**Hand-over after the customer visit: build-it-yourself mini quadcopter with remote**

The customer sells hobby kits to teenagers and school clubs. They want a small indoor quadcopter that the buyer puts together, flies the same day and can repair. They plan 50,000 kits a year.

**Building**
- The buyer has a small screwdriver, with no soldering and no glue. Sub-assemblies may come ready made.
- A motor or propeller can be changed later.

**Aircraft**
- It fits a box insert of 200 x 200 x 50 mm and weighs at most 60 g ready to fly.
- It runs at 3.7 V. Lively flight takes about 12 W, and it must last six minutes.
- On a fresh battery, full throttle lifts at least 1.5 times its weight.
- It has guards round the propellers. When it drifts flat against a wall, no blade may touch.
- A hard landing puts 11 N upward on a single foot. It must survive that.
- A 200 g crash must not tear a motor from its mount.
- It holds its height by itself and has a headlight.
- The flight battery must fit the customer's USB charging lead, which has a two-pin BT2.0 connector with 2 mm pitch.

**Remote**
- Two self-centring thumb sticks: climb and yaw on the left, pitch and roll on the right.
- Buttons for power, take-off and landing, headless mode, speed and flip.
- It runs on two AAA cells (up to 10.5 x 44.5 mm each) and fits 150 x 100 x 50 mm.

**Use**
- Living rooms, school halls and calm air outdoors, 5 to 40 °C. Damp storage is likely.

**Cost**
- The aim is 14 euros factory cost for the whole kit, flight battery included and AAA cells excluded. The customer will drop features before going over it.

## Design

## What the brief comes down to

I design for 58 g, inside the 60 g limit. Each rotor then carries 0.058 × 9.81 / 4 = 0.142 N in hover. Six minutes at 12 W is 1.2 Wh.

Two loads shape the structure:
- 11 N upward on one foot, far out from the middle.
- 200 g on a motor of 3.5 g: 0.0035 × 200 × 9.81 = 7 N, sideways.

## Flat plates or a moulded frame, and how big a rotor

| Choice | Options | Outcome |
|---|---|---|
| Airframe | Moulded ABS; slotted glass-epoxy plates | ABS is about nine times less stiff. For equal bending stiffness it must be 2.1 times as thick, 2.5 mm against 1.2, and weighs about 18% more. Plates win. |
| Propeller | 55, 65 or 77 mm | At 55 mm the ideal hover power rises by 65/55, or 18%, which uses up the battery's margin. 77 mm just fills the 200 mm box, but puts each foot about 12 mm further out and loads the frame's roots 18% more. 65 mm it is. |
| Motors | Brushless; brushed coreless | Brushless needs six switches a motor, 24 in all. Brushed needs four in all. The cost aim decides for brushed. |
| Joining | Screws and brackets; cross-laps with hooks and barbs | Sixteen leg joints would need sixteen brackets. Cross-laps need only router time. |
| Remote | Moulded shell; plates on edge keys | A shell needs two large moulds. Plates are cut from the same kind of board, on the same router, as the airframe. |

The rotors stand 76.5 mm apart. Guard rings of 75 mm outside and 1.6 mm wide leave 3.4 mm round the blade tips. The four upper rings join into one plate. The lower rings open towards the middle and run on as straight bars to a central deck, which carries the electronics above and the battery below.

## Rotor drive: what it needs and what it gets

The motor is a 7 x 20 mm coreless type of 0.74 mN·m/A and 1.25 ohm. The propeller sits straight on its 1 mm shaft.

| State | Needed per rotor | Available |
|---|---|---|
| Hover | 0.8 mN·m, 1.1 A | 1.0 mN·m rated |
| Full throttle | 1.25 mN·m, 1.75 A | above the rating, so for short bursts; the plug carries 2 A |
| Start | – | 2.7 A × 0.74 = 2.0 mN·m for 0.1 s, briefly over the plug's 2 A |

Full throttle should give about 0.23 N a rotor, an estimate that allows for the spokes and bars in the wash. The motor's own sintered bushes carry this thrust.

The battery is a 380 mAh pouch cell: 3.7 × 0.38 = 1.4 Wh. Six minutes uses 85% of it. Full throttle draws 4 × 1.75 = 7 A, and the BT2.0 socket is rated at 9 A.

## Holding a motor without screws

A nylon tube grips the can with three ribs, 0.12 mm tight. Its foot is a bayonet: two lugs drop through notches in the frame and turn 45° to a stop, and two sprung fingers then fall 0.5 mm into the notches. I estimate that they hold at least 4.8 N·mm when damp and warm, against 2 at a start. Two tongues of the seat lie 0.1 mm under the can, so it cannot slide down.

The 7 N acts 20.1 mm over the deck. At the foot of the tube's windows the moment is 7 × 14.4 = 101 N·mm. The section modulus there is about 19 mm³, so the stress is about 5 MPa, little for nylon. The lugs see the full 141 N·mm and need a test.

## Plates that lock by swinging

Laminate comes up to a tenth over size, so slots for 1.2 mm plates are 1.35 mm wide. They slide freely, and none of these slotted joints relies on friction. Eight legs hook into the lower frame leaning 38° outward, then swing upright until the upper ring snaps over a 0.45 mm tooth. The lower tooth is 0.8 mm deep, because a landing pulls there.

The battery tray hangs on two clips, and eight edge keys lock into the remote's rear plate. All ten have a sprung finger 13 mm long with a 0.5 mm barb.

## The landing load at the deck

The foot stands 65.5 mm outside the deck's edge: 11 × 65.5 = 720 N·mm. One spoke root and two bar roots, all 1.2 mm thick, carry it, and the laminate breaks at 345 to 415 MPa. Together they must be wider than 720 × 6 / (1.2² × 345) = 8.7 mm. Slim roots of 2.9 and twice 2.1 mm would save mass and lie less in the propellers' wash, but they would reach about 420 MPa and bear only about 9 N.

The landing comes first, so the spoke root is 3.8 mm wide and each bar root 4 mm, 11.8 mm in all. If they share evenly, the stress is 720 × 6 / (1.2² × 11.8) = 254 MPa, and I estimate that the roots bear about 15 N. Further out the stress is mostly about 250 MPa: 10 mm from the deck 11 × 55.5 = 610 N·mm meets 10.1 mm of width, and past the motor's seat 11 × 35 = 385 N·mm meets 6.4 mm, a bar and an outer spoke of 2.4 mm each and the ring's 1.6 mm. Across the seat itself, where the notches leave 1.5 mm a side, 11 × 46.8 = 514 N·mm meets 7.6 mm: 282 MPa, so the frame bears about 13 N. One part may thus carry a fifth more than its even share. But one of the two bars runs along the line that the load bends about, and mainly twists. If it carries nothing, the other roots see 720 × 6 / (1.2² × 7.8) = 385 MPa, too much. The shares must be worked out before release, and the roots widened if they pass 345 MPa. A test with 11 N on one foot must show that none carries more. The added width costs 1.4 g and an estimated 3% of the lift. In a level landing the tray clips touch the floor once the frame has sunk 2 mm, and relieve the bars.

## Materials and processes at 50,000 kits

| Pieces | Material | Process and what it asks |
|---|---|---|
| Frame, guard, legs, tray, clips, remote plates, keys | FR4, 1.2 and 2 mm | Routed from panels; slot corners cleared with a 0.5 mm radius |
| Motor holders | PA6 | Moulded; a core draws through the foot |
| Propellers | PP | Moulded in two hands; tips 0.7 mm thick so that they fill; bore 0.95 mm |
| Pod base and cover, nose, caps, battery box and lid | ABS | Moulded; draft, coves in the bay and the box |
| Stick bezels | ABS | Moulded, gold-coloured finish |
| Lens | PC | Moulded in polished steel |
| Cell contacts, springs | Brass, spring steel | Stamped; coiled; both plated |
| Flight board, remote's board | FR4, 0.8 and 1.6 mm | Etched, placed and soldered |
| Pads | Foam | Die cut |

Motors, sticks, switches, lamps, connectors, battery and screws are bought.

## Electronics and leads

The flight board screws to four posts of the pod base. It carries a controller, a motion sensor, a barometer under foam for height hold, a radio and four low-side switches. A shunt for each motor lets the controller stop a jammed rotor after 0.3 s.

Two thin leads hang in a slack loop from each motor and end in a keyed plug at a corner of the pod. All four sockets have the same pin-out, and the motors come in two hands, so a wrong socket never reverses one. The battery leads loop up behind the pod at 5.5 mm radius.

## Build and repair

The factory solders and programs the boards. It also joins the battery box with its contacts to the remote's board and bonds the lens, bezels and foams. The buyer then:

1. Stacks tray, battery bay and frame, and pushes in the two clips.
2. Screws on the flight board, sets in the nose and screws on the cover.
3. Hooks in one leg, hangs the guard in it, and swings in the other seven.
4. Presses each motor into its holder and the propeller onto its shaft, turns the holder into the frame and plugs it in.
5. Slides in the battery until its latch catches, and plugs it in.
6. Fits the remote's rear plate with two keys, then the caps, and the face plate with six more keys. The cells and the lid go in last.

A propeller takes roughly 40 N to press on. This is done off the frame, since the spokes would not bear it. The can's rear sits 2.4 mm inside the holder's foot, so it needs a narrow peg behind it. The kit holds one: a piece of ABS tube, 7 mm outside, 5 mm inside and 20 mm long. It bears on the can's rim, and a 2 mm slit down its side lets the leads out. A spare goes on the same way. How the old one comes off isn't settled: the 0.2 mm between its hub and the holder's lip lets no screwdriver in, and the motor can't leave its holder before it. The kit needs a puller, or the hub more room beneath.

## Check against the brief

| Target | Verdict |
|---|---|
| Aircraft 200 x 200 x 50 mm | Met: 175 x 175 x 43 |
| Remote 150 x 100 x 50 mm | Met: 131 x 89 x 43 over keys and tilted sticks |
| 60 g | To be tested; estimate 58 g, of which the leads and small components are 1 g |
| Six minutes at 12 W | To be tested; needs 85% of the cell |
| Lift of 1.5 times the weight | To be tested; 0.92 / 0.57 = 1.6 |
| No blade on a flat wall | Met: rings reach 5 mm past the tips, feet 17 mm |
| 11 N on one foot | Not shown: about 13 N at even shares, 10 N if one bar only twists; shares to be worked out, then tested |
| 200 g crash | To be tested at the lugs |
| Screwdriver only, motor and propeller changeable | Open: the kit holds the backing peg for pressing on a propeller, but nothing yet to pull one off |
| Charging lead, AAA cells | Met: BT2.0 plug; room for 10.5 x 44.5 mm |
| Height hold, headlight, sticks, five buttons | Hardware provided; height hold to be tested in flight |
| 5 to 40 °C, damp | To be tested; the nylon detents are the critical place |
| 14 euros | Not costed; brushed motors, routed plates and small moulds serve it. All parts must be priced before release; if they cost more, the customer must choose what to drop |

Other weak spots: on a half-spent cell the lift falls to an estimated 1.3 times the weight. The guards stop walls, not fingers: a finger from above or between the two plates can reach a blade. This hazard stays open: a mesh fine enough for fingers would cost lift and flight time, and the customer has yet to say whether to fit one. Meanwhile the kit carries a printed warning to keep fingers, hair and eyes away from the rotors, and to unplug the battery before touching one.

The root shares, the landing test on one foot, a way to pull off a propeller, the pricing and the customer's word on the mesh hold up the release. The backing peg and the warning lie loose in the box, so the model that follows leaves them out.

design.py (build123d, millimetres) builds the pieces and their assembly, and ends with product, the parts list, where each made piece names the folder of its shop programs. Its other words: bodies: what moves as one, the first standing still; joins: how the copies of a body hold; joints: a tree, each at 0 in the pose drawn; after: joints that move first; holds_by: the pair that keeps a setting, or hand, or load; stops: copies that meet at the end of a range; followers: pushed along until they touch; cables: drawn only; order: each copy with the way it comes from, and how far; show: about six seconds of the product at work; comes_out: pulls right out; beside: lies by the product; limbs: a latch, tab or flap that bends as part of its piece; yearly: how many are made in a year; spec: the ratings, loads, sizes and flows of such a product; turn: leaves its place by turning; drives: what moves each axis; balances: it walks, flies, swims or balances; tolerances: datums, sizes and fits that matter, by piece. Part 1 of 3:

FILE: design.py
"""DIY mini quadcopter kit: a ring-guard aircraft slotted together from glass-epoxy plates, and its remote."""
import functools
import math

from build123d import *


DRAFT = 1  # degrees, on the mouldings; half of it on the battery bay and box
SHUT_OFF = 3  # degrees, on the edges of the cover's ports, where the mould's halves shut on each other
COVE, RIB_COVE = 0.5, 0.3  # in the inside corners of the battery bay and box, and at the roots of their ribs
GRIP = 0.04  # what a small seat is under its mate
RIB_GRIP, SHAFT_GRIP = 0.12, 0.05  # of a holder's ribs on its motor, and of a propeller on its shaft
BORE_BAND = [-0.04, 0.02]  # of a propeller's bore, which alone holds it on
UP = (Align.CENTER, Align.CENTER, Align.MIN)
DOWN = (Align.CENTER, Align.CENTER, Align.MAX)

# ---- Cross-laps. The slots slide, and a hook or a barb holds each piece that stands on edge.
ROUTER_R = 0.5
LAP_PLAY = 1 / 8  # of a plate's thickness, as laminate comes up to a tenth over size
LAP_FLARE, LAP_FLARE_ANGLE = 0.6, 30  # lead-in at a slot's mouth
HOOK_AT, HOOK_EYE = 2.8, 1  # the eye in a plate for a leg's tooth
LOW_TOOTH, LOW_HEEL, LOW_TILT = 0.8, 1.2, 38  # a leg hooks into the frame leaning outward, further than a landing leans it, and swings upright
TOP_TOOTH, TOP_HEEL, TOP_TILT = 0.45, 1, 20  # the guard's ring twists past this tooth
LOW_CUTS, TOP_CUTS = [(-0.25, 0.4), (-0.2, 0.75), (-0.8, 1.7)], [(-0.25, 0.4)]  # from a slot's stop: the router clears the way of the leaning plate's edges
FINGER_L, FINGER_T, BARB, BARB_EYE = 13, 1.2, 0.5, 1.4  # sprung jaw of a clip or key: it strains 1% on the thickest plate
CATCH_PLAY = 0.05  # behind a hook or barb

# ---- Airframe: black-masked glass-epoxy, routed. The nose points to -y.
SHEET = 1.2
PITCH = 76.5  # between neighbouring rotors
RING_D, RING_W = 75, 1.6
BRIDGE = 3.6  # joins neighbouring guard rings
FRAME_Z, GUARD_Z, TRAY_Z = 14.6, 39.3, 4  # undersides of the three level plates
DECK_Z = FRAME_Z + SHEET
SPOKE_ANGLE = 60  # legs and outer spokes, to each side of the diagonal
ARM_W, ARM_ROOT_W, SPOKE_W = 3, 4, 2.4  # the inner spoke, which widens towards the deck, and the outer ones
BAR_X, BAR_Y = 9.7, 8.5  # the straight bars that the lower rings run on as
BAR_W, BAR_FLARE = 2.4, 2  # they widen towards the deck, where a landing bends them most
BLEND, DECK_BLEND = 3, 2  # where spokes, rings and tabs meet, and where they meet the deck
LAP_R, TAB_R, TAB_TIP, TAB_ROOT = 39.4, 41.5, 5, 9  # cross-lap joint of ring and leg, from the rotor's axis
SEAT_D, NOTCH_D, NOTCH_W = 16, 13, 5  # bayonet seat of a motor holder
TRACK_D, SEAT_EYE_D = 9.8, 5.6
DECK_HALF, DECK_END = 19.5, 20.3
CLIP_IN, CLIP_LAP, CLIP_TAB, CLIP_OUT, CLIP_TAB_W = 20.4, 22.7, 25, 26, 5
CLIP_LOW, CLIP_TOP = 2, 18.8
TRAY_HALF, TRAY_FRONT, TRAY_TONGUE, TRAY_TONGUE_W = 16, -22.5, -29, 15
TRAY_WAIST, TRAY_REAR, TRAY_REAR_HALF, THUMB_SLOT_W, THUMB_SLOT_Y = 10, 21, 12, 13, 3
LEG_IN, LEG_OUT, LEG_TOP, LEG_HIP = 36.5, 41.2, 42.8, 11.3
FOOT_AT, FOOT_R = 48.4, 2.4
LEG_HOLES, LEG_HOLE_D = [(42, 12.5), (45.8, 9.4), (48.4, 5.3)], 3
POST_SLOT_W, POST_SLOT_LOW, POST_SLOT_TOP = 2.6, 18.3, 37.3

# ---- Rotors: front left, front right, rear right, rear left
ROTORS = [(PITCH / 2, -PITCH / 2), (-PITCH / 2, -PITCH / 2), (-PITCH / 2, PITCH / 2), (PITCH / 2, PITCH / 2)]
DIAGONALS = [315, 225, 135, 45]
NOTCH_ANGLES = [135, 75, 135, 75]
BLADE_ANGLES = [138, 41, 140, 40]
TWIST = -45  # of the bayonet
MOTOR_D, MOTOR_L, SHAFT_D, SHAFT_OUT, MOTOR_NOSE_D = 7, 20, 1, 5, 2.5  # coreless motor 7 x 20
MOTOR_Z = DECK_Z + 0.1 + MOTOR_L  # its front face; the rim of its can stands over the tongues of the seat
LEAD_D, LEAD_GAP = 0.6, 1.25
BATTERY_LEAD_D, BATTERY_LEAD_X, BATTERY_LOOP_R = 1.7, 4, 5.5  # 22 AWG in silicone, which loops up behind the pod
# Places and headings along the slack motor leads, from the rotor's axis: outward, sideways, height
LEAD_WAYS = [[(-0.3, 0, 10, -0.2, 0, -1), (-8, 1, 0.8, -1, 0.1, 0), (-14.5, 2.8, 9, -0.3, 0, 1), (-20, 2.9, 17.4, -1, 0, 0.2), (-30, 1.4, 18.8, -1, -0.1, 0.1)],
             [(0.6, 0, 11, 0.4, 0, -1), (0.5, -1, 2.6, -1, -0.2, 0), (-9, -3, 9.5, -0.8, -0.1, 0.7), (-19, -3.6, 17.4, -1, 0, 0.4), (-29, -0.8, 19.2, -1, 0.4, 0)]]
HOLDER_D, HOLDER_LIP, HOLDER_MOUTH, HOLDER_FLANGE_D = 8.8, 0.7, 5, 12.8
HOLDER_H = MOTOR_Z + HOLDER_LIP - DECK_Z
LUG_W, LUG_D, LUG_H, LUG_RAMP = 3.4, 12, 1.1, 0.25  # bayonet under and in the frame
DETENT, DETENT_SLIT, DETENT_ROOT, DETENT_TIP = 0.5, 0.6, 120, 55  # a finger of the flange, from and to these angles
DETENT_RAMP = 60  # degrees: it holds against the motor's torque when the nylon is damp, and a hand still turns it out
WINDOW_W, WINDOW_LOW, WINDOW_TOP = 3.4, 5.7, 14.2
RIB_W, RIB_OUT, RIB_LOW, RIB_TOP = 1.8, 0.8, 11, 15.5
HUB_D, HUB_H, HUB_Z = 3.5, 5.7, MOTOR_Z + 0.9
BLADE_Z, BLADE_CAMBER = 2.2, 0.05  # over the hub's foot, and of the chord
BLADE_ROOT_T, BLADE_TIP_T = 1, 0.7  # the tip keeps the least wall that the mould fills
BLADE_NOSE, BLADE_TAPER, BLADE_EDGE = 0.3, 1.6, 0.25  # an aerofoil: the share of the chord that is its round nose, and the taper to its trailing edge
# radius, leading edge (ahead, high), trailing edge (behind, high)
BLADE = [(0.9, 1, 0.4, 1, -0.4), (4.5, 2.1, 0.6, 3.3, -1.2), (8.5, 2.7, 0.7, 5.1, -1.8), (12.5, 2.7, 0.7, 4.9, -1.6), (16.5, 2.4, 0.6, 3.9, -1.1),
         (20.5, 2.1, 0.5, 3.1, -0.8), (24.5, 1.8, 0.4, 2.4, -0.6), (28.5, 1.5, 0.3, 1.8, -0.4), (32.5, 1.2, 0.2, 1.2, -0.2)]

# ---- Pod
WALL, COVER_WALL = 1, 1.1
POD_H, POD_FRONT, POD_REAR = 7.5, -24, 17.8  # the cover, from the deck
SPINE_HALF, SPINE_TOP_HALF, SPINE_SHOULDER = 10.8, 8.6, 3.5
WING_TIP, WING_TIP_HALF, WING_ROOT_HALF, WING_TIP_H = 20, 4.8, 13.6, 4.4
WING_TOP, WING_TOP_HALF, WING_SHOULDER = 14, 4, (14.6, 8.7, 6.6)
COVER_SCREWS, COVER_SEAT_Z, COVER_BOSS_Z = [(-12, 0), (12, 0)], 21.9, 20.9
KEY_Y, KEY_ROOT, KEY_W, KEY_GAP = 13.8, 3, 3.4, 1  # power key: a tongue long enough to bend 0.75 at 1% strain
KEY_PLAY, KEY_SWITCH_H, KEY_PRESS = 0.3, 2.5, 3  # its pin's gap, the switch, and the degrees that click it
KEY_PIP_D, KEY_PIP_H = 3, 0.8  # still proud of the cover when the switch clicks
STATUS_AT, STATUS_D = (12.6, -3.8), 1.6  # the status lamp shines through the left wing
LOOP_W, LOOP_OUT, NOSE_LUG_W, NOSE_LUG_T = 6, 2.6, 3.4, 1.2
NOSE_Z, NOSE_HALF, NOSE_H, NOSE_BEVEL, NOSE_BAND = 15.2, 8.6, 14, 1.6, 2.4
NOSE_FACE, NOSE_FACE_HALF, NOSE_FLAT, BARREL_D, BARREL_END = 6.2, 6.1, 2.8, 11.6, 8.5  # lengths from the cover's front
NOSE_DIMPLE, NOSE_DIMPLE_RIM = 0.3, 0.4  # sunk in each corner facet
LENS_D, LENS_SEAT, LENS_RISE = 9.6, 2, 2.4
LENS_RIM, GATE_PAD_AT, GATE_PAD_D = 1.1, 3.3, 1.2  # a pad inside the rim takes the gate, over the nose's open window
BAY_HALF, BAY_FRONT, BAY_REAR, ROOF_HALF, EAVES_L = 10.5, -21.5, 17.5, 14.5, 18  # battery bay
BAY_PEGS, PEG_D = [(-11.8, -14), (11.8, -14), (-11.8, -5), (11.8, -5)], 1.6
SCREW_D, SCREW_L, PILOT_D, BOSS_D = 1.4, 4, 1.1, 3.2  # self-tapping screws
BOARD_T, BOARD_Z = 0.8, 17.1  # flight board
BOARD_TOP, PILOT_L = BOARD_Z + BOARD_T, SCREW_L - BOARD_T + 0.5
BOARD_TONGUE_HALF = 4  # carries the battery's socket out through the cover
BOARD_OUTLINE = [(9.2, -22.6), (9.2, -11.4), (18.2, -3.9), (18.2, 3.9), (9.2, 11.4), (9.2, 16.4), (BOARD_TONGUE_HALF, 16.4), (BOARD_TONGUE_HALF, 19)]  # its left half
BOARD_SCREWS, POST_D = [(-6.2, -17.5), (6.2, -17.5), (-6.2, 13.3), (6.2, 13.3)], 2.8
SOCKET_MOUTHS = [(11.4, -9.8), (-11.4, -9.8), (-12.2, 11.6), (12.2, 11.6)]
SOCKET_W, SOCKET_L, SOCKET_H, SOCKET_PIN_IN, SOCKET_TAIL, PORT_PLAY = 4.25, 5.5, 3.5, 4.45, 2.3, 0.3  # PicoBlade 53048 header
PLUG_W, PLUG_H, PLUG_IN, PLUG_OUT = 3, 2.3, 2.2, 1.8  # PicoBlade 51021 housing
POWER_SOCKET_Y, POWER_W, POWER_L, POWER_H, POWER_PITCH = 21.5, 6.2, 6, 3, 2  # BT2.0 battery socket, its mouth behind the deck
POWER_PLUG_L, POWER_HOLE = 7, 1.1  # the whole plug stands free for the fingers
HEADLIGHT_Y, HEADLIGHT_PINS_Y, LED_PITCH = -24.3, -21.2, 2.54  # 5 mm lamp
BAROMETER_AT, FOAM_W, FOAM_H, FOAM_CORNER = (0, -16), 5, 4, 0.8  # open-cell foam that keeps the downwash off the sensor and lets air through; it presses on it by 0.65
BATTERY_T, BATTERY_W, BATTERY_L = 7, 20, 38  # cell 702035 with its protection board
PAD_W, PAD_H, PAD_T, PAD_SQUEEZE, PAD_CORNER = 14, 6, 3, 1, 1.5  # on the bay's front wall: it presses the cell against the latch
RAIL_H = 0.8  # leaves the cell 0.6 to swell
BATTERY_Y, BATTERY_Z = BAY_FRONT + PAD_T - PAD_SQUEEZE, TRAY_Z + SHEET
BATTERY_TAIL = BATTERY_Y + BATTERY_L
LATCH_ROOT, LATCH_TIP_X, LATCH_GAP, LATCH_OPEN = 2, 8.5, 0.4, 6.5  # the left wall's rear is a sprung arm, and opens by so many degrees

# ---- Remote, in a frame of its own: y towards its top edge, the sticks on y = 0
REMOTE_AT, REMOTE_TURN = (-68, -126, 0), -30
PLATE = 2
BACK_Z, RADIO_Z, FACE_Z = 2, 13.4, 25  # undersides of rear plate, circuit board and face plate
RADIO_T, RADIO_INSET, RADIO_LOW = 1.6, 3, -28.5
RADIO_TOP, FACE_TOP = RADIO_Z + RADIO_T, FACE_Z + PLATE
SHOULDER_AT, SHOULDER_R = (30, -2), 33
FLANK_Y, GRIP_OUTER, GRIP_INNER, GRIP_BELLY, CROTCH, CHIN_Y = -12, (56.2, -48.5), (44, -51.6), (35, -42), (27, -27.5), -29.8
TOP_KEY_X, GRIP_KEY_AT, GRIP_KEY_ANGLE, CORNER_KEY_ANGLE = 21.2, (50.3, -53.3), -77, 38
SPACER_IN, SPACER_LAP, SPACER_BULGE, SPACER_OVER = 8.5, 4.5, 2.3, 2  # from the plates' edge, and over their faces
STICKS = [(-36, 0), (36, 0)]
STICK_FRAME, STICK_H, STICK_PIVOT, STICK_SWING = 13.2, 11, 6.3, 25  # 16 mm thumb stick module
STEM_D, STEM_FLATS, STEM_TOP, STEM_SHOULDER = 4, 3, 12.2, 6.4  # from its pivot
STICK_PINS = [(8.7, k * 2.5) for k in (-1, 0, 1)] + [(k * 2.5, 8.7) for k in (-1, 0, 1)]
STICK_LEGS = [(x * 12.65 / 2, y * 5) for x in (-1, 1) for y in (-1, 1)]  # Alps RKJXV pattern
PIN_HOLE, STICK_LEG_HOLE, TRIGGER_LEG_HOLE = 1, 1.5, 1.3  # in the board
DOME_R, DOME_HEM, NECK_D, THUMB_D, THUMB_T, THUMB_TOP = 13.2, 2, 8, 18, 3.6, 20.5  # stick cap, from the pivot
THUMB_PAD_D, THUMB_PAD_H = 16, 0.25  # the disc that stands inside the cap's rim
BEZEL_D, BEZEL_SKIRT_D, BEZEL_FOOT, BEZEL_LIP = 29.4, 30.6, 0.4, FACE_TOP - RADIO_TOP + 0.5
POWER_BUTTON, SMALL_BUTTONS, LAMP_AT = (0, 10), [(-18.3, -15.4), (18.3, -15.4)], (0, 19.7)
POWER_BUTTON_D, SMALL_BUTTON_D, BUTTON_PLAY, BUTTON_PROUD, LAMP_HOLE = 9.4, 7.8, 0.6, 1.5, 3.8
TACT_W, TACT_H, TACT_BODY, PLUNGER_D, CLICK = 6, 9.5, 3.5, 3.5, 0.25  # tactile switch 6 x 6 x 9.5
BUTTON_FLANGE, BUTTON_FLANGE_Z = 0.9, FACE_Z - 0.5 - WALL - RADIO_TOP - TACT_H  # 0.5 behind the face plate, which keeps the cap in
TRIGGER_ANGLE, TRIGGER_R, TRIGGER_AXIS, TRIGGER_OUT = 66, 29.5, 4, 4  # right-angle switches at the shoulders
TRIGGER_PINS, TRIGGER_LEGS = [(-2.5, -2.25), (-2.5, 2.25)], [(-5, -3.5), (-5, 3.5)]  # C&K PTS645V pattern
BOX_HALF, BOX_LOW, BOX_TOP, BOX_WALL = 12, -34, 26.1, 1.2  # battery box
CELL_D, CELL_L, CELL_X, CELL_Y, CELL_Z = 10.3, 44.3, 5.5, -1, 6.85  # two AAA cells
BOX_ROOM, LID_T, LID_SCREW_Y = 51.6, 1.2, -31
LID_SCREW_D, LID_SCREW_L, LID_THREAD_L, LID_WAIST_D, LID_HEAD_D, LID_HEAD_H = 2, 8, 3.2, 1.4, 3.5, 1.3  # captive M2 screw
LID_HOLE, LID_BOSS_D, LID_BOSS_H, INSERT_D, INSERT_L = 1.7, 5.6, 6.2, 3, 4  # its thread passes the lid's hole once, and runs in a brass insert
BOX_LEDGES = [(x * BOX_HALF, y) for x in (-1, 1) for y in (-20, 20)]  # the rear plate lies on them
GUARD_FOAM_W, GUARD_FOAM_L, GUARD_FOAM_Y = 17, 5, (-26.6, 24.8)  # over the joints of the cell contacts and the fuse
BOX_SCREWS, BOX_SCREW_D, BOX_SCREW_L, BOX_PILOT_D, BOX_BOSS_D = [(-15, 0), (15, 0)], 1.7, 5, 1.35, 3.8
CONTACT_T, CONTACT_W, CONTACT_H, CONTACT_LEG, CONTACT_LEG_W, CONTACT_CORNER = 0.3, 7, 8.9, 4.3, 1.2, 0.3
SPRING_D, SPRING_WIRE, SPRING_COILS, SPRING_FREE = 5.5, 0.5, 5, 11  # 3.4 N on the shortest cell, 4.6 N on the longest
SPRING_L = round(BOX_ROOM - 2 * CONTACT_T - CELL_L, 2)


def polar(radius, angle, centre=(0, 0)):
    return (centre[0] + radius * math.cos(math.radians(angle)), centre[1] + radius * math.sin(math.radians(angle)))


def both_sides(half):
    """A closed outline from its +x half."""
    return [*half, *[(-x, y) for x, y in reversed(half)]]


def inside_corners(outline):
    """The sharp corners of a sketch in the making that a router has to leave round."""
    face, found = outline.face(), []
    ends = [end for edge in face.edges() for end in ((edge @ 0, edge % 0), (edge @ 1, -(edge % 1)))]
    for corner in face.vertices():
        between = sum((way for at, way in ends if (at - Vector(corner)).length < 1e-4), Vector())
        if between.length > 0.15 and not face.is_inside(Vector(corner) + between.normalized() * 0.05):
            found.append(corner)
    return found


def inside_edges(part):
    """The edges where the faces of a moulding meet in a sharp inside corner."""
    found = []
    for edge in part.edges():
        normals = [face.normal_at(edge @ 0.5) for face in part.faces() if edge in face.edges()]
        if normals[0].dot(normals[-1]) < 0.5 and part.is_inside(edge @ 0.5 + (normals[0] - normals[-1]) * 0.02):
            found.append(edge)
    return found


def rib_section(width, height):
    """A rib that hangs from y = 0, with a cove at each side of its root."""
    with BuildSketch() as section:
        Rectangle(width, height, align=(Align.CENTER, Align.MAX))
        Rectangle(width + 3 * RIB_COVE, WALL / 2, align=(Align.CENTER, Align.MIN))
        fillet(inside_corners(section), RIB_COVE)
    return section.sketch


RELIEF = polar(ROUTER_R - 0.02, 20)  # from a square inside corner to the centre of the cut that clears it


def slot_width(sheet):
    return sheet * (1 + LAP_PLAY)


def lap_slot(sheet, depth):
    """Half of a cross-lap joint: a flat stop at the origin, its corners cleared, and a flared mouth at x = depth."""
    half = slot_width(sheet) / 2
    flank = [(0, half), (depth - LAP_FLARE, half), polar(3 * LAP_FLARE, LAP_FLARE_ANGLE, (depth - LAP_FLARE, half))]
    with BuildSketch() as slot:
        Polygon(*[(x, -y) for x, y in flank], *reversed(flank), align=None)
        with Locations(*[(RELIEF[0], side * (half - RELIEF[1])) for side in (-1, 1)]):
            Circle(ROUTER_R)
    return slot.sketch


def catch_eye(start, length, sheet):
    """The hole in a plate for a hook or barb of that sheet, from start behind the stop of its slot."""
    with BuildSketch() as eye:
        with Locations((-start - length / 2, 0)):
            if length > 2 * ROUTER_R:
                RectangleRounded(length, sheet + 2 * ROUTER_R, ROUTER_R)
            else:
                SlotCenterToCenter(sheet, length, rotation=90)
    return eye.sketch


def lap_finger(sheet, jaw, under):
    """A lower jaw, jaw long and under deep, drawn out along -x as a spring. The origin is the slot's stop, on the plate's underside."""
    play, back = sheet * LAP_PLAY, -FINGER_L - CATCH_PLAY
    tip = polar(-1.4, 30, (back - 0.25, BARB))
    with BuildSketch() as finger:
        Polygon((-1, -under), (-1, -play), (back, 0), (back, BARB), (back - 0.25, BARB), tip, (tip[0], -FINGER_T), (-jaw - 4, -FINGER_T - play), (-jaw, -under), align=None)
        with Locations((back + RELIEF[0], RELIEF[1])):
            Circle(ROUTER_R, mode=Mode.SUBTRACT)
    return finger.sketch


def under_top(stop, top, sheet):
    """The place of a slot that opens towards -x, and whose upper jaw lies on a plate's top."""
    return Location((stop, top - slot_width(sheet) / 2), 180)


def ring_tab():
    """The lug of a ring that a leg crosses, on the +x side of the rotor's axis."""
    root = RING_D / 2 - RING_W + 0.2
    with BuildSketch() as tab:
        Polygon((root, -TAB_ROOT / 2), (TAB_R, -TAB_TIP / 2), (TAB_R, TAB_TIP / 2), (root, TAB_ROOT / 2), align=None)
        fillet(tab.vertices().group_by(Axis.X)[-1], 0.8)
    return tab.sketch


LEG_PLACES = [(rotor, diagonal + side * SPOKE_ANGLE) for rotor, diagonal in zip(ROTORS, DIAGONALS) for side in (-1, 1)]


def at_legs(radius):
    return [Location(polar(radius, angle, rotor), angle) for rotor, angle in LEG_PLACES]


def make_upper_guard():
    with BuildPart() as guard:
        with BuildSketch() as plan:
            with Locations(*ROTORS):
                Circle(RING_D / 2)
                Circle(RING_D / 2 - RING_W, mode=Mode.SUBTRACT)
            with Locations(*at_legs(0)):
                add(ring_tab())
            with PolarLocations(PITCH / 2, 4):
                Rectangle(BRIDGE, 3)
            fillet([v for v in inside_corners(plan) if min(abs(v.X), abs(v.Y)) < 1], 0.8)
            fillet(inside_corners(plan), BLEND)
            with Locations(*at_legs(LAP_R)):
                add(lap_slot(SHEET, TAB_R - LAP_R), mode=Mode.SUBTRACT)
                add(catch_eye(HOOK_AT, 2 * HOOK_EYE, SHEET), mode=Mode.SUBTRACT)  # open to the inside
        extrude(amount=SHEET)
    return guard.part


def frame_loop(grow, widen=0, flare=0):
    """The area that the rear left lower ring and its two bars run round, from their middle line grown outward."""
    rotor, middle = ROTORS[3], RING_D / 2 - RING_W / 2
    low, high = 45 - SPOKE_ANGLE, 45 + SPOKE_ANGLE
    sweep = 1 - math.sin(math.radians(-low))
    joint = polar(middle + grow, low, rotor)
    bar_x, bar_y = BAR_X - grow + widen, BAR_Y - grow + widen
    along_x, along_y = [joint[0] - (joint[1] - bar) / sweep * math.cos(math.radians(low)) for bar in (bar_y, bar_x)]
    with BuildSketch() as loop:
        with BuildLine():
            ring = CenterArc(rotor, middle + grow, low, high - low)
            bars = Polyline((along_x, bar_y), (bar_x + flare, bar_y + flare), (bar_x, along_y))
            TangentArc(bars @ 0, ring @ 0, tangent=(1, 0))
            TangentArc(bars @ 1, ring @ 1, tangent=(0, 1))
        make_face()
    return loop.sketch


def make_lower_frame():
    arm = PITCH / math.sqrt(2) - DECK_HALF * math.sqrt(2)  # from the rotor's axis to the deck's corner
    with BuildSketch() as quarter:
        add(frame_loop(RING_W / 2))
        add(frame_loop(-RING_W / 2, BAR_W - RING_W, BAR_FLARE), mode=Mode.SUBTRACT)
        with Locations(ROTORS[3]):
            Circle(SEAT_D / 2)
            for angle in (45 - SPOKE_ANGLE, 45 + SPOKE_ANGLE):
                Rectangle(RING_D / 2, SPOKE_W, rotation=angle, align=(Align.MIN, Align.CENTER))
                add(ring_tab(), rotation=angle)
        with Locations(Location(ROTORS[3], 135)):
            Polygon(*both_sides([(ARM_W / 2, SEAT_D / 2 - 1), (ARM_ROOT_W / 2, arm + ARM_ROOT_W)]), align=None)
        Rectangle(DECK_HALF, DECK_END, align=Align.MIN)
        Rectangle(CLIP_TAB, CLIP_TAB_W / 2, align=Align.MIN)
        fillet([v for v in quarter.vertices() if math.dist((v.X, v.Y), (CLIP_TAB, CLIP_TAB_W / 2)) < 0.01], 0.8)
        fillet([v for v in inside_corners(quarter) if max(v.X, v.Y) < DECK_END + 0.01], DECK_BLEND)
        fillet(inside_corners(quarter), BLEND)
    with BuildPart() as frame:
        with BuildSketch():
            add(quarter.sketch)
            mirror(about=Plane.YZ)
            mirror(about=Plane.XZ)
            with Locations((0, POWER_SOCKET_Y)):  # the battery's socket hangs here
                RectangleRounded(POWER_W + 1, 2 * POWER_L + 1, 1, mode=Mode.SUBTRACT)
            with Locations((0, -3.5)):  # lightening window
                RectangleRounded(17, 18, 2, mode=Mode.SUBTRACT)
            with Locations(*[place * Pos(-SOCKET_PIN_IN, 0) for place in SOCKET_PLACES]):  # room for the tails of the motor sockets
                Circle(1.5, mode=Mode.SUBTRACT)
            for rotor, angle in zip(ROTORS, NOTCH_ANGLES):
                with Locations(Location(rotor, angle)):
                    add(bayonet_seat(), mode=Mode.SUBTRACT)
            with Locations(*at_legs(LAP_R)):
                add(lap_slot(SHEET, TAB_R - LAP_R), mode=Mode.SUBTRACT)
                add(catch_eye(HOOK_AT, HOOK_EYE, SHEET), mode=Mode.SUBTRACT)
            with PolarLocations(CLIP_LAP, 2):
                add(lap_slot(SHEET, CLIP_TAB - CLIP_LAP), mode=Mode.SUBTRACT)
            for places, d in ((BOARD_SCREWS, POST_D), (COVER_SCREWS, BOSS_D)):  # the base's posts and bosses pass here
                with Locations(*places):
                    Circle(d / 2 + 0.2, mode=Mode.SUBTRACT)
        extrude(amount=SHEET)
    return frame.part


def bayonet_seat():
    """Two notches let the lugs in, and a track takes their legs to a stop. The tongues between them reach under the motor's can."""
    with BuildSketch() as seat:
        for d, width, angle in ((NOTCH_D, NOTCH_W, 0), (TRACK_D, LUG_W, TWIST)):
            with BuildSketch(mode=Mode.PRIVATE) as way:
                Circle(d / 2)
                Rectangle(d + 1, width, mode=Mode.INTERSECT)
                fillet([v for v in way.vertices() if abs(v.Y) > 1], ROUTER_R)
            add(way.sketch, rotation=angle)
        Circle(SEAT_EYE_D / 2)
    return seat.sketch


def leg_hook(depth):
    """The nose on the upper jaw of a leg's slot. The origin is the slot's stop, on the plate's underside. Its ramp lies on the far edge of the eye."""
    tooth, land, past = SHEET - depth, 0.25, 0.1
    nose = (-HOOK_AT - HOOK_EYE - past, SHEET + past * depth / (HOOK_EYE - land))
    with BuildSketch() as hook:
        Polygon((-1, tooth), (-1, LEG_TOP - GUARD_Z), (LEG_IN - LAP_R, LEG_TOP - GUARD_Z), (nose[0], 2.2), nose, (-HOOK_AT - land, tooth), align=None)
    return hook.sketch


def leg_slot(depth, heel, tilt, cuts):
    """Behind its heel the lower jaw falls away, and roof and stop leave room for the plate to lean until the tooth has passed over it."""
    back, top, tooth = -HOOK_AT - 2 * CATCH_PLAY, slot_width(SHEET), SHEET - depth
    mouth = polar(-4, tilt, (-heel, 0))
    with BuildSketch() as slot:
        Polygon((0, 0), (0, top), (back, top), (back, tooth), (mouth[0], tooth), mouth, (-heel, 0), align=None)
        with Locations(Location((back, tooth), tilt)):
            Rectangle(HOOK_AT, SHEET, align=(Align.MIN, Align.MAX))
        with Locations(*cuts, (-RELIEF[0], top), (back + RELIEF[0], top - RELIEF[1])):
            Circle(ROUTER_R)
    return slot.sketch


def make_leg():
    """Post and leg in one, drawn lying: x from the rotor's axis, y over the floor."""
    low, high = (LAP_R, FRAME_Z), (LAP_R, GUARD_Z)
    with BuildPart() as leg:
        with BuildSketch() as side:
            with BuildLine():
                post = Polyline((LEG_IN, LEG_HIP), (LEG_IN, LEG_TOP), (LEG_OUT, LEG_TOP), (LEG_OUT, 25))
                thigh = TangentArc(post @ 1, (48.2, 11.9), tangent=(0, -1))
                knee = TangentArc((FOOT_AT + FOOT_R, 7.2), thigh @ 1, tangent=(0, 1))
                shin = Line(knee @ 0, (FOOT_AT + FOOT_R, FOOT_R))
                foot = ThreePointArc(shin @ 1, (FOOT_AT, 0), (FOOT_AT - FOOT_R, FOOT_R))
                ham = TangentArc(foot @ 1, (41.6, 9), tangent=(0, 1))
                Line(ham @ 1, post @ 0)
            make_face()
            fillet(side.vertices().group_by(Axis.X)[0].sort_by(Axis.Y)[0], 1)
            with Locations(low):
                add(leg_hook(LOW_TOOTH))
            with Locations(high):
                add(leg_hook(TOP_TOOTH))
            fillet(side.vertices().group_by(Axis.Y)[-1], 1)
            with Locations(((LEG_IN + LEG_OUT) / 2, (POST_SLOT_LOW + POST_SLOT_TOP) / 2)):
                RectangleRounded(POST_SLOT_W, POST_SLOT_TOP - POST_SLOT_LOW, 1, mode=Mode.SUBTRACT)
            with Locations(*LEG_HOLES):
                Circle(LEG_HOLE_D / 2, mode=Mode.SUBTRACT)
            with Locations(low):
                add(leg_slot(LOW_TOOTH, LOW_HEEL, LOW_TILT, LOW_CUTS), mode=Mode.SUBTRACT)
            with Locations(high):
                add(leg_slot(TOP_TOOTH, TOP_HEEL, TOP_TILT, TOP_CUTS), mode=Mode.SUBTRACT)
            fillet([v for v in inside_corners(side) if abs(v.X - LEG_IN) < 0.01], 1)
        extrude(amount=SHEET)
    return leg.part


def make_battery_tray():
    half = [(TRAY_TONGUE_W / 2, TRAY_TONGUE), (TRAY_TONGUE_W / 2, TRAY_FRONT), (TRAY_HALF, TRAY_FRONT), (TRAY_HALF, -CLIP_TAB_W / 2), (CLIP_TAB, -CLIP_TAB_W / 2),
            (CLIP_TAB, CLIP_TAB_W / 2), (TRAY_HALF, CLIP_TAB_W / 2), (TRAY_HALF, TRAY_WAIST), (TRAY_REAR_HALF, TRAY_REAR)]
    with BuildPart() as tray:
        with BuildSketch() as plan:
            Polygon(*both_sides(half), align=None)
            fillet([v for v in plan.vertices() if abs(v.X) == TRAY_HALF and v.Y == TRAY_FRONT], 3)
            fillet([v for v in plan.vertices() if any(math.dist((abs(v.X), v.Y), p) < 0.01 for p in half)], 1)
            with PolarLocations(CLIP_LAP, 2):
                add(lap_slot(SHEET, CLIP_TAB - CLIP_LAP), mode=Mode.SUBTRACT)
                add(catch_eye(FINGER_L, BARB_EYE, SHEET), mode=Mode.SUBTRACT)
            with Locations((0, POD_FRONT - NOSE_LUG_T / 2)):  # takes the nose's foot
                SlotCenterToCenter(NOSE_LUG_W, NOSE_LUG_T + 0.4, mode=Mode.SUBTRACT)
            with Locations(*BAY_PEGS):
                Circle(PEG_D / 2 + 0.2, mode=Mode.SUBTRACT)
            with Locations((0, -15)):  # air for the cell
                SlotOverall(14, 6, mode=Mode.SUBTRACT)
            with Locations((0, TRAY_REAR)):  # a thumb draws the cell out here
                RectangleRounded(THUMB_SLOT_W, 2 * (TRAY_REAR - THUMB_SLOT_Y), 4, mode=Mode.SUBTRACT)
        extrude(amount=SHEET)
    return tray.part


def make_tray_clip():
    """Hangs the battery tray under the frame; drawn lying, x from the aircraft's middle, y over the floor."""
    with BuildPart() as clip:
        with BuildSketch() as side:
            with Locations((CLIP_IN, CLIP_LOW)):
                Rectangle(CLIP_OUT - CLIP_IN, CLIP_TOP - CLIP_LOW, align=Align.MIN)
            fillet(side.vertices().group_by(Axis.X)[-1], 2.5)
            fillet(side.vertices().group_by(Axis.X)[0], 0.5)
            with Locations(*[under_top(CLIP_LAP, z + SHEET, SHEET) for z in (TRAY_Z, FRAME_Z)]):
                add(lap_slot(SHEET, CLIP_LAP - CLIP_IN), mode=Mode.SUBTRACT)
            with Locations((CLIP_LAP, TRAY_Z)):
                add(lap_finger(SHEET, CLIP_LAP - CLIP_IN, TRAY_Z - CLIP_LOW))
        extrude(amount=SHEET)
    return clip.part


def holder_bore():
    """The room for the motor, from the holder's foot through its lip. Three ribs grip the can, and the wall springs between them."""
    foot, seat, bore, rib = -SHEET - LUG_H, HOLDER_H - HOLDER_LIP, MOTOR_D / 2 + 0.05, 0.5
    wide = bore + (seat - foot) * math.tan(math.radians(DRAFT / 2))
    with BuildPart() as room:
        with BuildSketch(Plane.XZ):
            Polygon((0, foot), (wide, foot), (bore, seat), (HOLDER_MOUTH / 2, seat), (HOLDER_MOUTH / 2, HOLDER_H), (0, HOLDER_H), align=None)
        revolve()
        with Locations((0, 0, 1.6)):
            with PolarLocations((MOTOR_D - RIB_GRIP) / 2 + rib, 3, 90):
                Cylinder(rib, seat - 1.3, align=UP, mode=Mode.SUBTRACT)
                Cone(0.15, rib, 1.5, align=DOWN, mode=Mode.SUBTRACT)
    return room.part


def bayonet_lugs():
    """Two legs stand in the seat's track, and their lugs turn under the frame; ramps take up the thickness of its plate."""
    foot = -SHEET - LUG_H
    with BuildPart() as lugs:
        with BuildSketch(Plane.YZ):
            Polygon(*both_sides([(LUG_W / 2, foot), (LUG_W / 2, -SHEET - LUG_RAMP), (LUG_W / 2 - 0.6, -SHEET)]), align=None)
        extrude(amount=LUG_D, both=True)
        with BuildSketch(Plane.XZ):
            Polygon((0, foot), (LUG_D / 2 - 0.4, foot), (LUG_D / 2, foot + 0.4), (LUG_D / 2, 0), (0, 0), align=None)
        revolve(mode=Mode.INTERSECT)
        with BuildSketch() as legs:
            Circle(TRACK_D / 2 - 0.1)
            Rectangle(TRACK_D, LUG_W, mode=Mode.INTERSECT)
            fillet([v for v in legs.vertices() if abs(v.Y) > 1], ROUTER_R)
        extrude(amount=foot)
    return lugs.part


def ring_sectors(inner, outer, start, end):
    """Two opposite pieces of a ring."""
    with BuildSketch() as sectors:
        with PolarLocations(0, 2):
            Polygon((0, 0), polar(2 * outer, start), polar(2 * outer, end), align=None)
        Circle(outer, mode=Mode.INTERSECT)
        Circle(inner, mode=Mode.SUBTRACT)
    return sectors.sketch


def detent_slits():
    """They part the two fingers from the flange."""
    with BuildPart() as slits:
        with BuildSketch(Plane.XY.offset(1.2)):
            add(ring_sectors(TRACK_D / 2, TRACK_D / 2 + DETENT_SLIT, DETENT_TIP - 15, DETENT_ROOT))
        extrude(amount=-SHEET - LUG_H - 2)
    return slits.part


def detent_bumps():
    """One under each finger's tip. It rides on the frame and drops into the notch, where its ramp keeps the legs at their stop."""
    edge, inner = NOTCH_W / 2, TRACK_D / 2 + DETENT_SLIT
    with BuildPart() as bumps:
        for turn in (0, 180):
            with BuildSketch(Plane.YZ.rotated((0, 0, turn - TWIST))):
                Polygon((edge, 0), (edge - 1.2, 0), (edge - 0.8, -DETENT), (edge - DETENT / math.tan(math.radians(DETENT_RAMP)), -DETENT), align=None)
        extrude(amount=NOTCH_D)
        with BuildSketch():
            add(ring_sectors(inner, inner + 0.6, DETENT_TIP, DETENT_ROOT))
        extrude(amount=-DETENT, mode=Mode.INTERSECT)
    return bumps.part


def make_motor_holder():
    """z = 0 on the frame; windows and bayonet lugs face +-x."""
    tube = HOLDER_D / 2
    with BuildPart() as holder:
        with BuildSketch(Plane.XZ):
            Polygon((0, 0), (HOLDER_FLANGE_D / 2, 0), (HOLDER_FLANGE_D / 2, 0.8), (TRACK_D / 2, 1.1), (tube, 1.8), (0, 1.8), align=None)
        revolve()
        with BuildSketch():  # the flange is two ears, which leave the seat's notches open
            Rectangle(TRACK_D - 0.1, 14, rotation=-TWIST)
            add(ring_sectors(tube, HOLDER_FLANGE_D, DETENT_TIP, DETENT_ROOT))
        extrude(amount=2, mode=Mode.INTERSECT)
        add(detent_slits(), mode=Mode.SUBTRACT)
        add(detent_bumps())
        add(bayonet_lugs())
        with BuildSketch(Plane.XZ) as wall:
            Rectangle(tube, HOLDER_H, align=Align.MIN)
            fillet(wall.vertices().group_by(Axis.Y)[-1].sort_by(Axis.X)[-1], 0.5)
        revolve()
        with BuildSketch(Plane.XZ):
            with Locations((0, (RIB_LOW + RIB_TOP) / 2)):
                SlotOverall(RIB_TOP - RIB_LOW, RIB_W, rotation=90)
        extrude(amount=tube + RIB_OUT, both=True)
        add(holder_bore(), mode=Mode.SUBTRACT)
        with BuildSketch(Plane.YZ):
            with Locations((0, (WINDOW_LOW + WINDOW_TOP) / 2)):
                RectangleRounded(WINDOW_W, WINDOW_TOP - WINDOW_LOW, 1)
        extrude(amount=HOLDER_D, both=True, mode=Mode.SUBTRACT)
    return holder.part


def make_motor_can():
    with BuildPart() as can:
        Cylinder(MOTOR_D / 2, MOTOR_L, align=DOWN)
        fillet(can.edges().group_by(Axis.Z)[-1], 0.4)
        Cylinder(MOTOR_NOSE_D / 2, 0.5, align=UP)  # front bush
        with Locations((0, 0, -MOTOR_L)):
            Cylinder(MOTOR_D / 2 - 0.5, 0.4, align=UP, mode=Mode.SUBTRACT)  # the brush cap lies inside the rim
        with Locations((0, 0, 0.5)):
            Hole(SHAFT_D / 2 + 0.03, MOTOR_L - 1.5)
    return can.part


def make_motor_shaft():
    with BuildPart() as shaft:
        with Locations((0, 0, SHAFT_OUT)):
            Cylinder(SHAFT_D / 2, SHAFT_OUT + MOTOR_L - 3, align=DOWN)
        chamfer(shaft.edges().group_by(Axis.Z)[-1], 0.1)
    return shaft.part


def blade_edges(row, hand):
    """Leading and trailing edge of one blade section, as (y, z); hand 1 turns anticlockwise seen from above."""
    _, ahead, lead_z, behind, trail_z = row
    return (hand * ahead, BLADE_Z + lead_z), (-hand * behind, BLADE_Z + trail_z)


def blade_section(row, hand):
    lead, trail = [Vector(*p) for p in blade_edges(row, hand)]
    chord = trail - lead
    up = Vector(chord.Y, -chord.X).normalized() * hand
    half = (BLADE_ROOT_T + (BLADE_TIP_T - BLADE_ROOT_T) * row[0] / BLADE[-1][0]) / 2
    shoulder = max(0.5, 1 - BLADE_TAPER / chord.length)

    def at(share, over_mean_line):
        return lead + chord * share + up * (4 * BLADE_CAMBER * chord.length * share * (1 - share) + over_mean_line)

    with BuildSketch(Plane.YZ.offset(row[0])) as section:
        with BuildLine():
            for side in (-1, 1):
                body = ThreePointArc(*[at(share, side * half) for share in (BLADE_NOSE, (BLADE_NOSE + shoulder) / 2, shoulder)])
                Bezier(lead, at(0, side * half / 2), body @ 0 - body % 0 * BLADE_NOSE * chord.length / 2, body @ 0)
                TangentArc(body @ 1, at(1, side * BLADE_EDGE / 2), tangent=body % 1)
            Line(at(1, BLADE_EDGE / 2), at(1, -BLADE_EDGE / 2))
        make_face()
    return section.sketch


def propeller_bore():
    depth, bore = MOTOR_Z + SHAFT_OUT - HUB_Z, (SHAFT_D - SHAFT_GRIP) / 2
    with BuildPart() as pin:
        with BuildSketch(Plane.XZ):
            Polygon((0, 0), (bore + 0.25, 0), (bore, 0.3), (bore, depth), (0, depth), align=None)
        revolve()
    return pin.part


def propeller(hand):
    blade = loft([blade_section(row, hand) for row in BLADE])
    with BuildPart() as rotor:
        with BuildSketch(Plane.XZ):
            with BuildLine():
                hub = Polyline((0, HUB_H), (0, 0), (HUB_D / 2 - 0.1, 0), (HUB_D / 2, BLADE_Z), (HUB_D / 2 - 0.05, HUB_H - HUB_D / 2 + 0.05))
                TangentArc(hub @ 0, hub @ 1, tangent=(1, 0))
            make_face()
        revolve()
        with PolarLocations(0, 2):
            add(blade)
        add(propeller_bore(), mode=Mode.SUBTRACT)
    return rotor.part


def make_propeller_cw():
    return propeller(-1)


def make_propeller_ccw():
    return propeller(1)


@functools.cache
def cover_body(wall):
    """The faceted cover as a lump, z = 0 on the deck; with a wall, the room inside it."""
    lean = math.tan(math.radians(DRAFT)) * POD_H
    spine = [(s * x, y, z) for s in (-1, 1) for x, z in ((SPINE_HALF, 0), (SPINE_HALF - lean / 2, SPINE_SHOULDER), (SPINE_TOP_HALF, POD_H))
             for y in (POD_FRONT + lean * z / POD_H, POD_REAR - lean * z / POD_H)]
    wing = [(SPINE_TOP_HALF, WING_ROOT_HALF, 0), (WING_TIP, WING_TIP_HALF, 0), (WING_TIP - lean, WING_TIP_HALF - lean / 2, WING_TIP_H),
            (SPINE_TOP_HALF, WING_ROOT_HALF - 2 * lean, POD_H - 1), (SPINE_TOP_HALF, WING_ROOT_HALF - 1.3, POD_H), (WING_TOP, WING_TOP_HALF, POD_H), WING_SHOULDER]
    lumps = [ConvexPolyhedron(spine), ConvexPolyhedron([(s * x, t * y, z) for s in (-1, 1) for t in (-1, 1) for x, y, z in wing])]
    with BuildPart() as body:
        for lump in lumps:
            add(lump if not wall else inset_lump(lump, wall))
    return body.part


def inset_lump(lump, wall):
    """A flat-faced lump with every face but its bottom moved in by wall."""
    room = lump.solid()
    for face in lump.faces():
        if face.normal_at().Z > -0.9:
            room = room.split(Plane(face.center() - face.normal_at() * wall, z_dir=face.normal_at()), keep=Keep.BOTTOM)
    return room


SOCKET_PLACES = [Location(at, angle) for at, angle in zip(SOCKET_MOUTHS, DIAGONALS)]  # +x: out of the mouth


def skirt_ports():
    """The openings in the cover's skirt: for the four motor plugs, the board's tongue and the headlight."""
    with BuildPart() as ports:
        half, high = SOCKET_W / 2 + PORT_PLAY, BOARD_TOP + SOCKET_H - DECK_Z + PORT_PLAY
        for place, (x, y) in zip(SOCKET_PLACES, SOCKET_MOUTHS):
            end = abs(y) - abs(x) + SPINE_HALF + half * math.sqrt(2) + 0.15
            with BuildSketch(Plane.XY.offset(high)):
                with Locations(place):
                    Rectangle(8.8, 2 * half)
                with Locations((math.copysign(SPINE_HALF, x), math.copysign(end - 1.4, y))):
                    Rectangle(5.8, 2.8)  # ends the spine's wall square
            extrude(amount=-high, taper=-SHUT_OFF)
        for y, width, length, high in ((POD_REAR, 2 * BOARD_TONGUE_HALF + 2, 3, BOARD_TOP - DECK_Z + 1), (POD_FRONT - 0.5, LOOP_W + 0.8, 2 * LOOP_OUT + 0.8, POD_H - COVER_WALL)):
            with BuildSketch(Plane.XY.offset(high)):
                with Locations((0, y)):
                    Rectangle(width, length)
            extrude(amount=-high, taper=-SHUT_OFF)
    return ports.part


def make_pod_cover():
    with BuildPart() as cover:
        add(cover_body(0))
        add(cover_body(COVER_WALL), mode=Mode.SUBTRACT)
        add(skirt_ports(), mode=Mode.SUBTRACT)
        with Locations(*[(x, y, COVER_BOSS_Z - DECK_Z) for x, y in COVER_SCREWS]):
            Cone(2.5, 2.55, DECK_Z + POD_H - COVER_BOSS_Z - 0.8, align=UP)
        with Locations(*[(x, y, POD_H) for x, y in COVER_SCREWS]):
            CounterBoreHole(SCREW_D / 2 + 0.1, 1.5, DECK_Z + POD_H - COVER_SEAT_Z, 3)
        with BuildSketch(Plane.XY.offset(POD_H)):  # the slit that frees the power key
            with Locations((0, KEY_Y)):
                SlotCenterPoint((0, -6), (0, 0), KEY_W + 2 * KEY_GAP)
                SlotCenterPoint((0, -6), (0, 0), KEY_W, mode=Mode.SUBTRACT)
            with Locations((0, KEY_ROOT)):
                Rectangle(10, 20, align=(Align.CENTER, Align.MAX), mode=Mode.SUBTRACT)
        extrude(amount=-COVER_WALL, mode=Mode.SUBTRACT)
        with Locations((0, KEY_Y, BOARD_TOP + KEY_SWITCH_H + KEY_PLAY - DECK_Z)):  # the key's pin
            Cone(0.6, 0.7, DECK_Z + POD_H - BOARD_TOP - KEY_SWITCH_H - KEY_PLAY - 0.5, align=UP)
        with Locations((0, KEY_Y, POD_H)):
            Cone(KEY_PIP_D / 2, KEY_PIP_D / 2 - 0.1, KEY_PIP_H, align=UP)
        fillet(cover.edges().group_by(Axis.Z)[-1], 0.4)
        with Locations((*STATUS_AT, POD_H)):
            Hole(STATUS_D / 2, 2)
        with BuildSketch(Plane.XY.offset(POD_H)):  # the loop that catches the nose
            with Locations((0, POD_FRONT + 0.5)):
                Rectangle(LOOP_W, LOOP_OUT + 0.5, align=(Align.CENTER, Align.MAX))
            with Locations((0, POD_FRONT + 0.15)):
                Rectangle(NOSE_LUG_W + 0.4, NOSE_LUG_T + 0.4, align=(Align.CENTER, Align.MAX), mode=Mode.SUBTRACT)
        extrude(amount=-COVER_WALL)
    return cover.part


def latch_gap():
    """Frees the battery's latch from the roof."""
    clear, behind = BAY_HALF - 0.6, LATCH_TIP_X - 1
    with BuildPart() as gap:
        with BuildSketch():
            Polygon((clear, LATCH_ROOT), (ROOF_HALF + 1, LATCH_ROOT), (ROOF_HALF + 1, BATTERY_TAIL + 7), (behind, BATTERY_TAIL + 7), (behind, BAY_REAR), (clear, BAY_REAR), align=None)
        extrude(amount=-WALL - COVE)
    return gap.part

def make_pod_base():
    """Battery bay under the frame, z = 0 at the frame's underside; its bosses reach up through the frame."""
    drop = FRAME_Z - TRAY_Z - SHEET
    lean = drop * math.tan(math.radians(DRAFT / 2))
    inner, rim, tail = BAY_HALF - lean, BAY_HALF + WALL + lean, BATTERY_TAIL
    with BuildPart() as base:
        with BuildSketch(Plane.XY.offset(-WALL)):
            with Locations((0, BAY_FRONT - WALL - lean)):
                Rectangle(2 * rim, BAY_REAR - BAY_FRONT + WALL + lean, align=(Align.CENTER, Align.MIN))
            with Locations((0, BAY_FRONT)):
                Rectangle(2 * inner, BAY_REAR - BAY_FRONT, align=(Align.CENTER, Align.MIN), mode=Mode.SUBTRACT)
            # The latch: a square hook behind the cell, a ramp that lets the cell in, and a tab for the thumb
            Polygon((inner, BAY_REAR), (rim, BAY_REAR), (rim, tail + 1.2), (inner, tail + 1.2), (rim, tail + 3), (rim + 1, tail + 5.4), (inner + 1.1, tail + 5.9),
                    (inner, tail + 3.4), (LATCH_TIP_X, tail + 0.6), (LATCH_TIP_X, tail), (inner, tail), align=None)
        extrude(amount=WALL - drop, taper=DRAFT / 2)
        with BuildSketch():
            with Locations((0, BAY_FRONT - WALL - lean)):
                Rectangle(2 * rim, BAY_REAR - BAY_FRONT + WALL + lean, align=(Align.CENTER, Align.MIN))
            with Locations((0, LATCH_ROOT)):
                RectangleRounded(2 * ROOF_HALF, EAVES_L, 1, align=(Align.CENTER, Align.MAX))
            with Locations((0, -3.5)):
                RectangleRounded(9, 16, 2, mode=Mode.SUBTRACT)
            with Locations((0, POWER_SOCKET_Y)):
                RectangleRounded(POWER_W + 1, 2 * POWER_L + 1, 1, mode=Mode.SUBTRACT)
        extrude(amount=-WALL)
        fillet([e for e in inside_edges(base.part) if abs(e.center().X) < BAY_HALF and e.center().Y < BAY_REAR], COVE)
        with BuildSketch(Plane.XZ.offset(-LATCH_ROOT)):  # coves under the eaves
            with Locations((rim + COVE - 0.01, -WALL - COVE)):
                Rectangle(2 * COVE, COVE, align=(Align.MAX, Align.MIN))
                Circle(COVE, mode=Mode.SUBTRACT)
            mirror(about=Plane.YZ)
        extrude(amount=EAVES_L)
        add(latch_gap(), mode=Mode.SUBTRACT)
        with Locations((0, LATCH_ROOT, -drop)):  # the latch swings clear of the tray
            Box(ROOF_HALF, tail + 7, LATCH_GAP, align=Align.MIN, mode=Mode.SUBTRACT)
        with Locations(*[(x, y, -drop) for x, y in BAY_PEGS]):
            Cone(1, 1.1, drop - WALL, align=UP)
            Cylinder(PEG_D / 2, SHEET, align=DOWN)
        with BuildSketch(Plane.XZ.offset(-BAY_REAR)):  # these rails keep the cell from its socket and from the screws
            with Locations(*[(x, -WALL) for x, _ in BOARD_SCREWS[:2]]):
                add(rib_section(1.8, RAIL_H))
        extrude(amount=BAY_REAR - BAY_FRONT + WALL / 2)
        for places, d, top in ((BOARD_SCREWS, POST_D, BOARD_Z), (COVER_SCREWS, BOSS_D, COVER_BOSS_Z)):
            with Locations(*places):
                Cone(d / 2, d / 2 - 0.05, top - FRAME_Z, align=UP)
            with Locations(*[(x, y, top - FRAME_Z) for x, y in places]):
                Hole(PILOT_D / 2, PILOT_L)
    return base.part


def octagon(half_w, half_h, bevel_w, bevel_h):
    return both_sides([(half_w - bevel_w, -half_h), (half_w, bevel_h - half_h), (half_w, half_h - bevel_h), (half_w - bevel_w, half_h)])


def nose_body(wall):
    """Along +z from the cover's front, y up; with a wall, the room inside."""
    cut, bevel = NOSE_FACE_HALF - NOSE_FLAT - 0.3 * wall, NOSE_BEVEL - 0.3 * wall
    rows = [(0, octagon(NOSE_HALF - wall, NOSE_H / 2 - wall, bevel, bevel)),
            (NOSE_BAND - 0.3 * wall, octagon(NOSE_HALF - wall - 0.05, NOSE_H / 2 - wall - 0.05, bevel, bevel)),
            (NOSE_FACE - 0.7 * wall, octagon(NOSE_FACE_HALF - wall, NOSE_FACE_HALF - wall, cut, cut))]
    with BuildPart() as body:
        ConvexPolyhedron([(x, y, z) for z, outline in rows for x, y in outline])
    return body.part


def make_nose():
    with BuildPart() as nose:
        add(nose_body(0))
        for facet in [face for face in nose.faces() if min(abs(v) for v in face.normal_at()) > 0.3]:
            rim, floor = [Face(facet.outer_wire().offset_2d(-inset)) for inset in (NOSE_DIMPLE_RIM, NOSE_DIMPLE_RIM + 1.5 * NOSE_DIMPLE)]
            loft([rim, floor.translate(-facet.normal_at() * NOSE_DIMPLE)], ruled=True, mode=Mode.SUBTRACT)
        with Locations((0, 0, NOSE_FACE)):
            Cone(BARREL_D / 2, BARREL_D / 2 - 0.1, BARREL_END - NOSE_FACE, align=UP)
        with BuildSketch():
            with Locations((0, NOSE_H / 2 - 0.5)):  # lug in the cover's loop
                Rectangle(NOSE_LUG_W, COVER_WALL + 0.5, align=(Align.CENTER, Align.MIN))
            with Locations((0, TRAY_Z - NOSE_Z)):  # foot, with its tab in the tray
                Rectangle(NOSE_LUG_W, 2, align=(Align.CENTER, Align.MIN))
            with Locations((0, TRAY_Z + SHEET - NOSE_Z)):
                Rectangle(10, 3.4, align=(Align.CENTER, Align.MIN))
        extrude(amount=NOSE_LUG_T)
        add(nose_body(WALL), mode=Mode.SUBTRACT)
        with Locations((0, 0, BARREL_END)):
            CounterBoreHole(LENS_D / 2 - 0.8, LENS_D / 2 + 0.05, LENS_SEAT, BARREL_END)
    return nose.part


def make_lens():
    """Along +z from its seat in the nose."""
    rim, inner = LENS_D / 2, LENS_D / 2 - LENS_RIM
    with BuildPart() as lens:
        with BuildSketch(Plane.XZ):
            with BuildLine():
                edge = Polyline((inner - 0.05, LENS_SEAT - 0.4), (inner, 0), (rim - 0.2, 0), (rim, 0.3), (rim, LENS_SEAT))
                crown = Line((0, LENS_SEAT + LENS_RISE), (0, LENS_SEAT + LENS_RISE - 1.2))
                TangentArc(crown @ 0, edge @ 1, tangent=(1, 0))
                TangentArc(crown @ 1, edge @ 0, tangent=(1, 0))
            make_face()
        revolve()
        with Locations((GATE_PAD_AT, 0)):
            Cone(GATE_PAD_D / 2, GATE_PAD_D / 2 + 0.1, LENS_SEAT + 0.5, align=UP)
    return lens.part


SOCKET_PINS = [(-SOCKET_PIN_IN, s * LEAD_GAP / 2) for s in (-1, 1)]
POWER_PINS = [(s * POWER_PITCH / 2, POWER_SOCKET_Y - POWER_L + 0.9) for s in (-1, 1)]
HEADLIGHT_PINS = [(s * LED_PITCH / 2, HEADLIGHT_PINS_Y) for s in (-1, 1)]


def make_flight_board():
    with BuildPart() as board:
        with BuildSketch() as plan:
            Polygon(*both_sides(BOARD_OUTLINE), align=None)
            fillet(plan.vertices(), 1)
            with Locations(*BOARD_SCREWS):
                Circle(SCREW_D / 2 + 0.1, mode=Mode.SUBTRACT)
            with Locations(*COVER_SCREWS):
                Circle(BOSS_D / 2 + 0.3, mode=Mode.SUBTRACT)
            with Locations(*SOCKET_PLACES):
                with Locations(*SOCKET_PINS):
                    Circle(0.25, mode=Mode.SUBTRACT)
            with Locations(*POWER_PINS):
                Circle(POWER_HOLE / 2, mode=Mode.SUBTRACT)
            with Locations(*HEADLIGHT_PINS):
                Circle(0.45, mode=Mode.SUBTRACT)
        extrude(amount=BOARD_T)
    return board.part


def tapping_screw(d, length):
    head, high = 1.9 * d, 0.82 * d
    with BuildPart() as screw:
        with BuildSketch(Plane.XZ):
            Polygon((0, -length), (0.1 * d, -length), (d / 2, 0.8 * d - length), (d / 2, 0), (head / 2, 0), (head / 2, 0.58 * high), (0.35 * head, high), (0, high), align=None)
        revolve()
        with BuildSketch(Plane.XY.offset(high)):  # cross recess
            Rectangle(1.1 * d, 0.25 * d)
            Rectangle(0.25 * d, 1.1 * d)
        extrude(amount=-0.6 * high, mode=Mode.SUBTRACT)
    return screw.part


def make_pod_screw():
    return tapping_screw(SCREW_D, SCREW_L)


def make_box_screw():
    return tapping_screw(BOX_SCREW_D, BOX_SCREW_L)


def make_motor_socket():
    """1.25 mm pitch, two pins, side entry: the mouth at x = 0, z = 0 on the board."""
    with BuildPart() as socket:
        Box(SOCKET_L, SOCKET_W, SOCKET_H, align=(Align.MAX, Align.CENTER, Align.MIN))
        with Locations((0, 0, SOCKET_H / 2)):
            Box(2 * PLUG_IN, PLUG_W, PLUG_H, mode=Mode.SUBTRACT)
        with Locations((0, 0, SOCKET_H / 2 - PLUG_H / 2)):
            Box(2 * PLUG_IN, 0.8, 0.6, mode=Mode.SUBTRACT)  # keyway
        with Locations(*SOCKET_PINS):
            Cylinder(0.2, SOCKET_TAIL, align=DOWN)
    return socket.part


def make_motor_plug():
    with BuildPart() as plug:
        with Locations((-PLUG_IN, 0, SOCKET_H / 2)):
            Box(PLUG_IN + PLUG_OUT, PLUG_W + GRIP, PLUG_H + GRIP, align=(Align.MIN, Align.CENTER, Align.CENTER))
        with Locations((-PLUG_IN, 0, SOCKET_H / 2 - PLUG_H / 2)):
            Box(PLUG_IN, 0.7, 0.5, align=(Align.MIN, Align.CENTER, Align.CENTER))  # key
        with Locations((PLUG_OUT, 0, SOCKET_H / 2)):
            Box(0.8, SOCKET_W, SOCKET_H - 0.3, align=(Align.MAX, Align.CENTER, Align.CENTER))  # flange for the finger nails
    return plug.part


def make_battery_socket():
    """BT2.0, side entry, hanging under the board: z = 0 on the board's underside."""
    with BuildPart() as socket:
        with Locations((0, POWER_SOCKET_Y)):
            Box(POWER_W, POWER_L, POWER_H, align=(Align.CENTER, Align.MAX, Align.MAX))
        with BuildSketch(Plane.XZ.offset(-POWER_SOCKET_Y)):
            add(power_plug_section(0))
        extrude(amount=4, mode=Mode.SUBTRACT)
        with Locations(*POWER_PINS):
            Cylinder(0.4, BOARD_T + 0.3, align=UP)
    return socket.part


def power_plug_section(grow):
    with BuildSketch() as section:
        with Locations((0, -POWER_H / 2)):
            Rectangle(POWER_W - 1.2 + grow, POWER_H - 1 + grow)
        chamfer(section.vertices().group_by(Axis.Y)[0], 0.6)  # the two bevels key it
    return section.sketch


def make_battery_plug():
    with BuildPart() as plug:
        with BuildSketch(Plane.XZ.offset(-POWER_SOCKET_Y)):
            add(power_plug_section(GRIP))
        extrude(amount=4)
        with Locations((0, POWER_SOCKET_Y, -POWER_H / 2)):
            Box(POWER_W - 0.2, POWER_PLUG_L, POWER_H - 0.2, align=(Align.CENTER, Align.MIN, Align.CENTER))
    return plug.part


def make_battery():
    with BuildPart() as cell:
        Box(BATTERY_W, BATTERY_L - 4, BATTERY_T, align=(Align.CENTER, Align.MIN, Align.MIN))
        fillet(cell.edges().filter_by(Axis.Y), 1.8)
        with Locations((0, BATTERY_L - 4, 1)):
            Box(BATTERY_W - 0.5, 4, 4, align=(Align.CENTER, Align.MIN, Align.MIN))  # protection board under tape
    return cell.part


def make_battery_pad():
    with BuildPart() as pad:
        with BuildSketch():
            RectangleRounded(PAD_W, PAD_H, PAD_CORNER)
        extrude(amount=PAD_T)
    return pad.part


def make_barometer_foam():
    with BuildPart() as foam:
        with BuildSketch():
            RectangleRounded(FOAM_W, FOAM_W, FOAM_CORNER)
        extrude(amount=FOAM_H)
    return foam.part
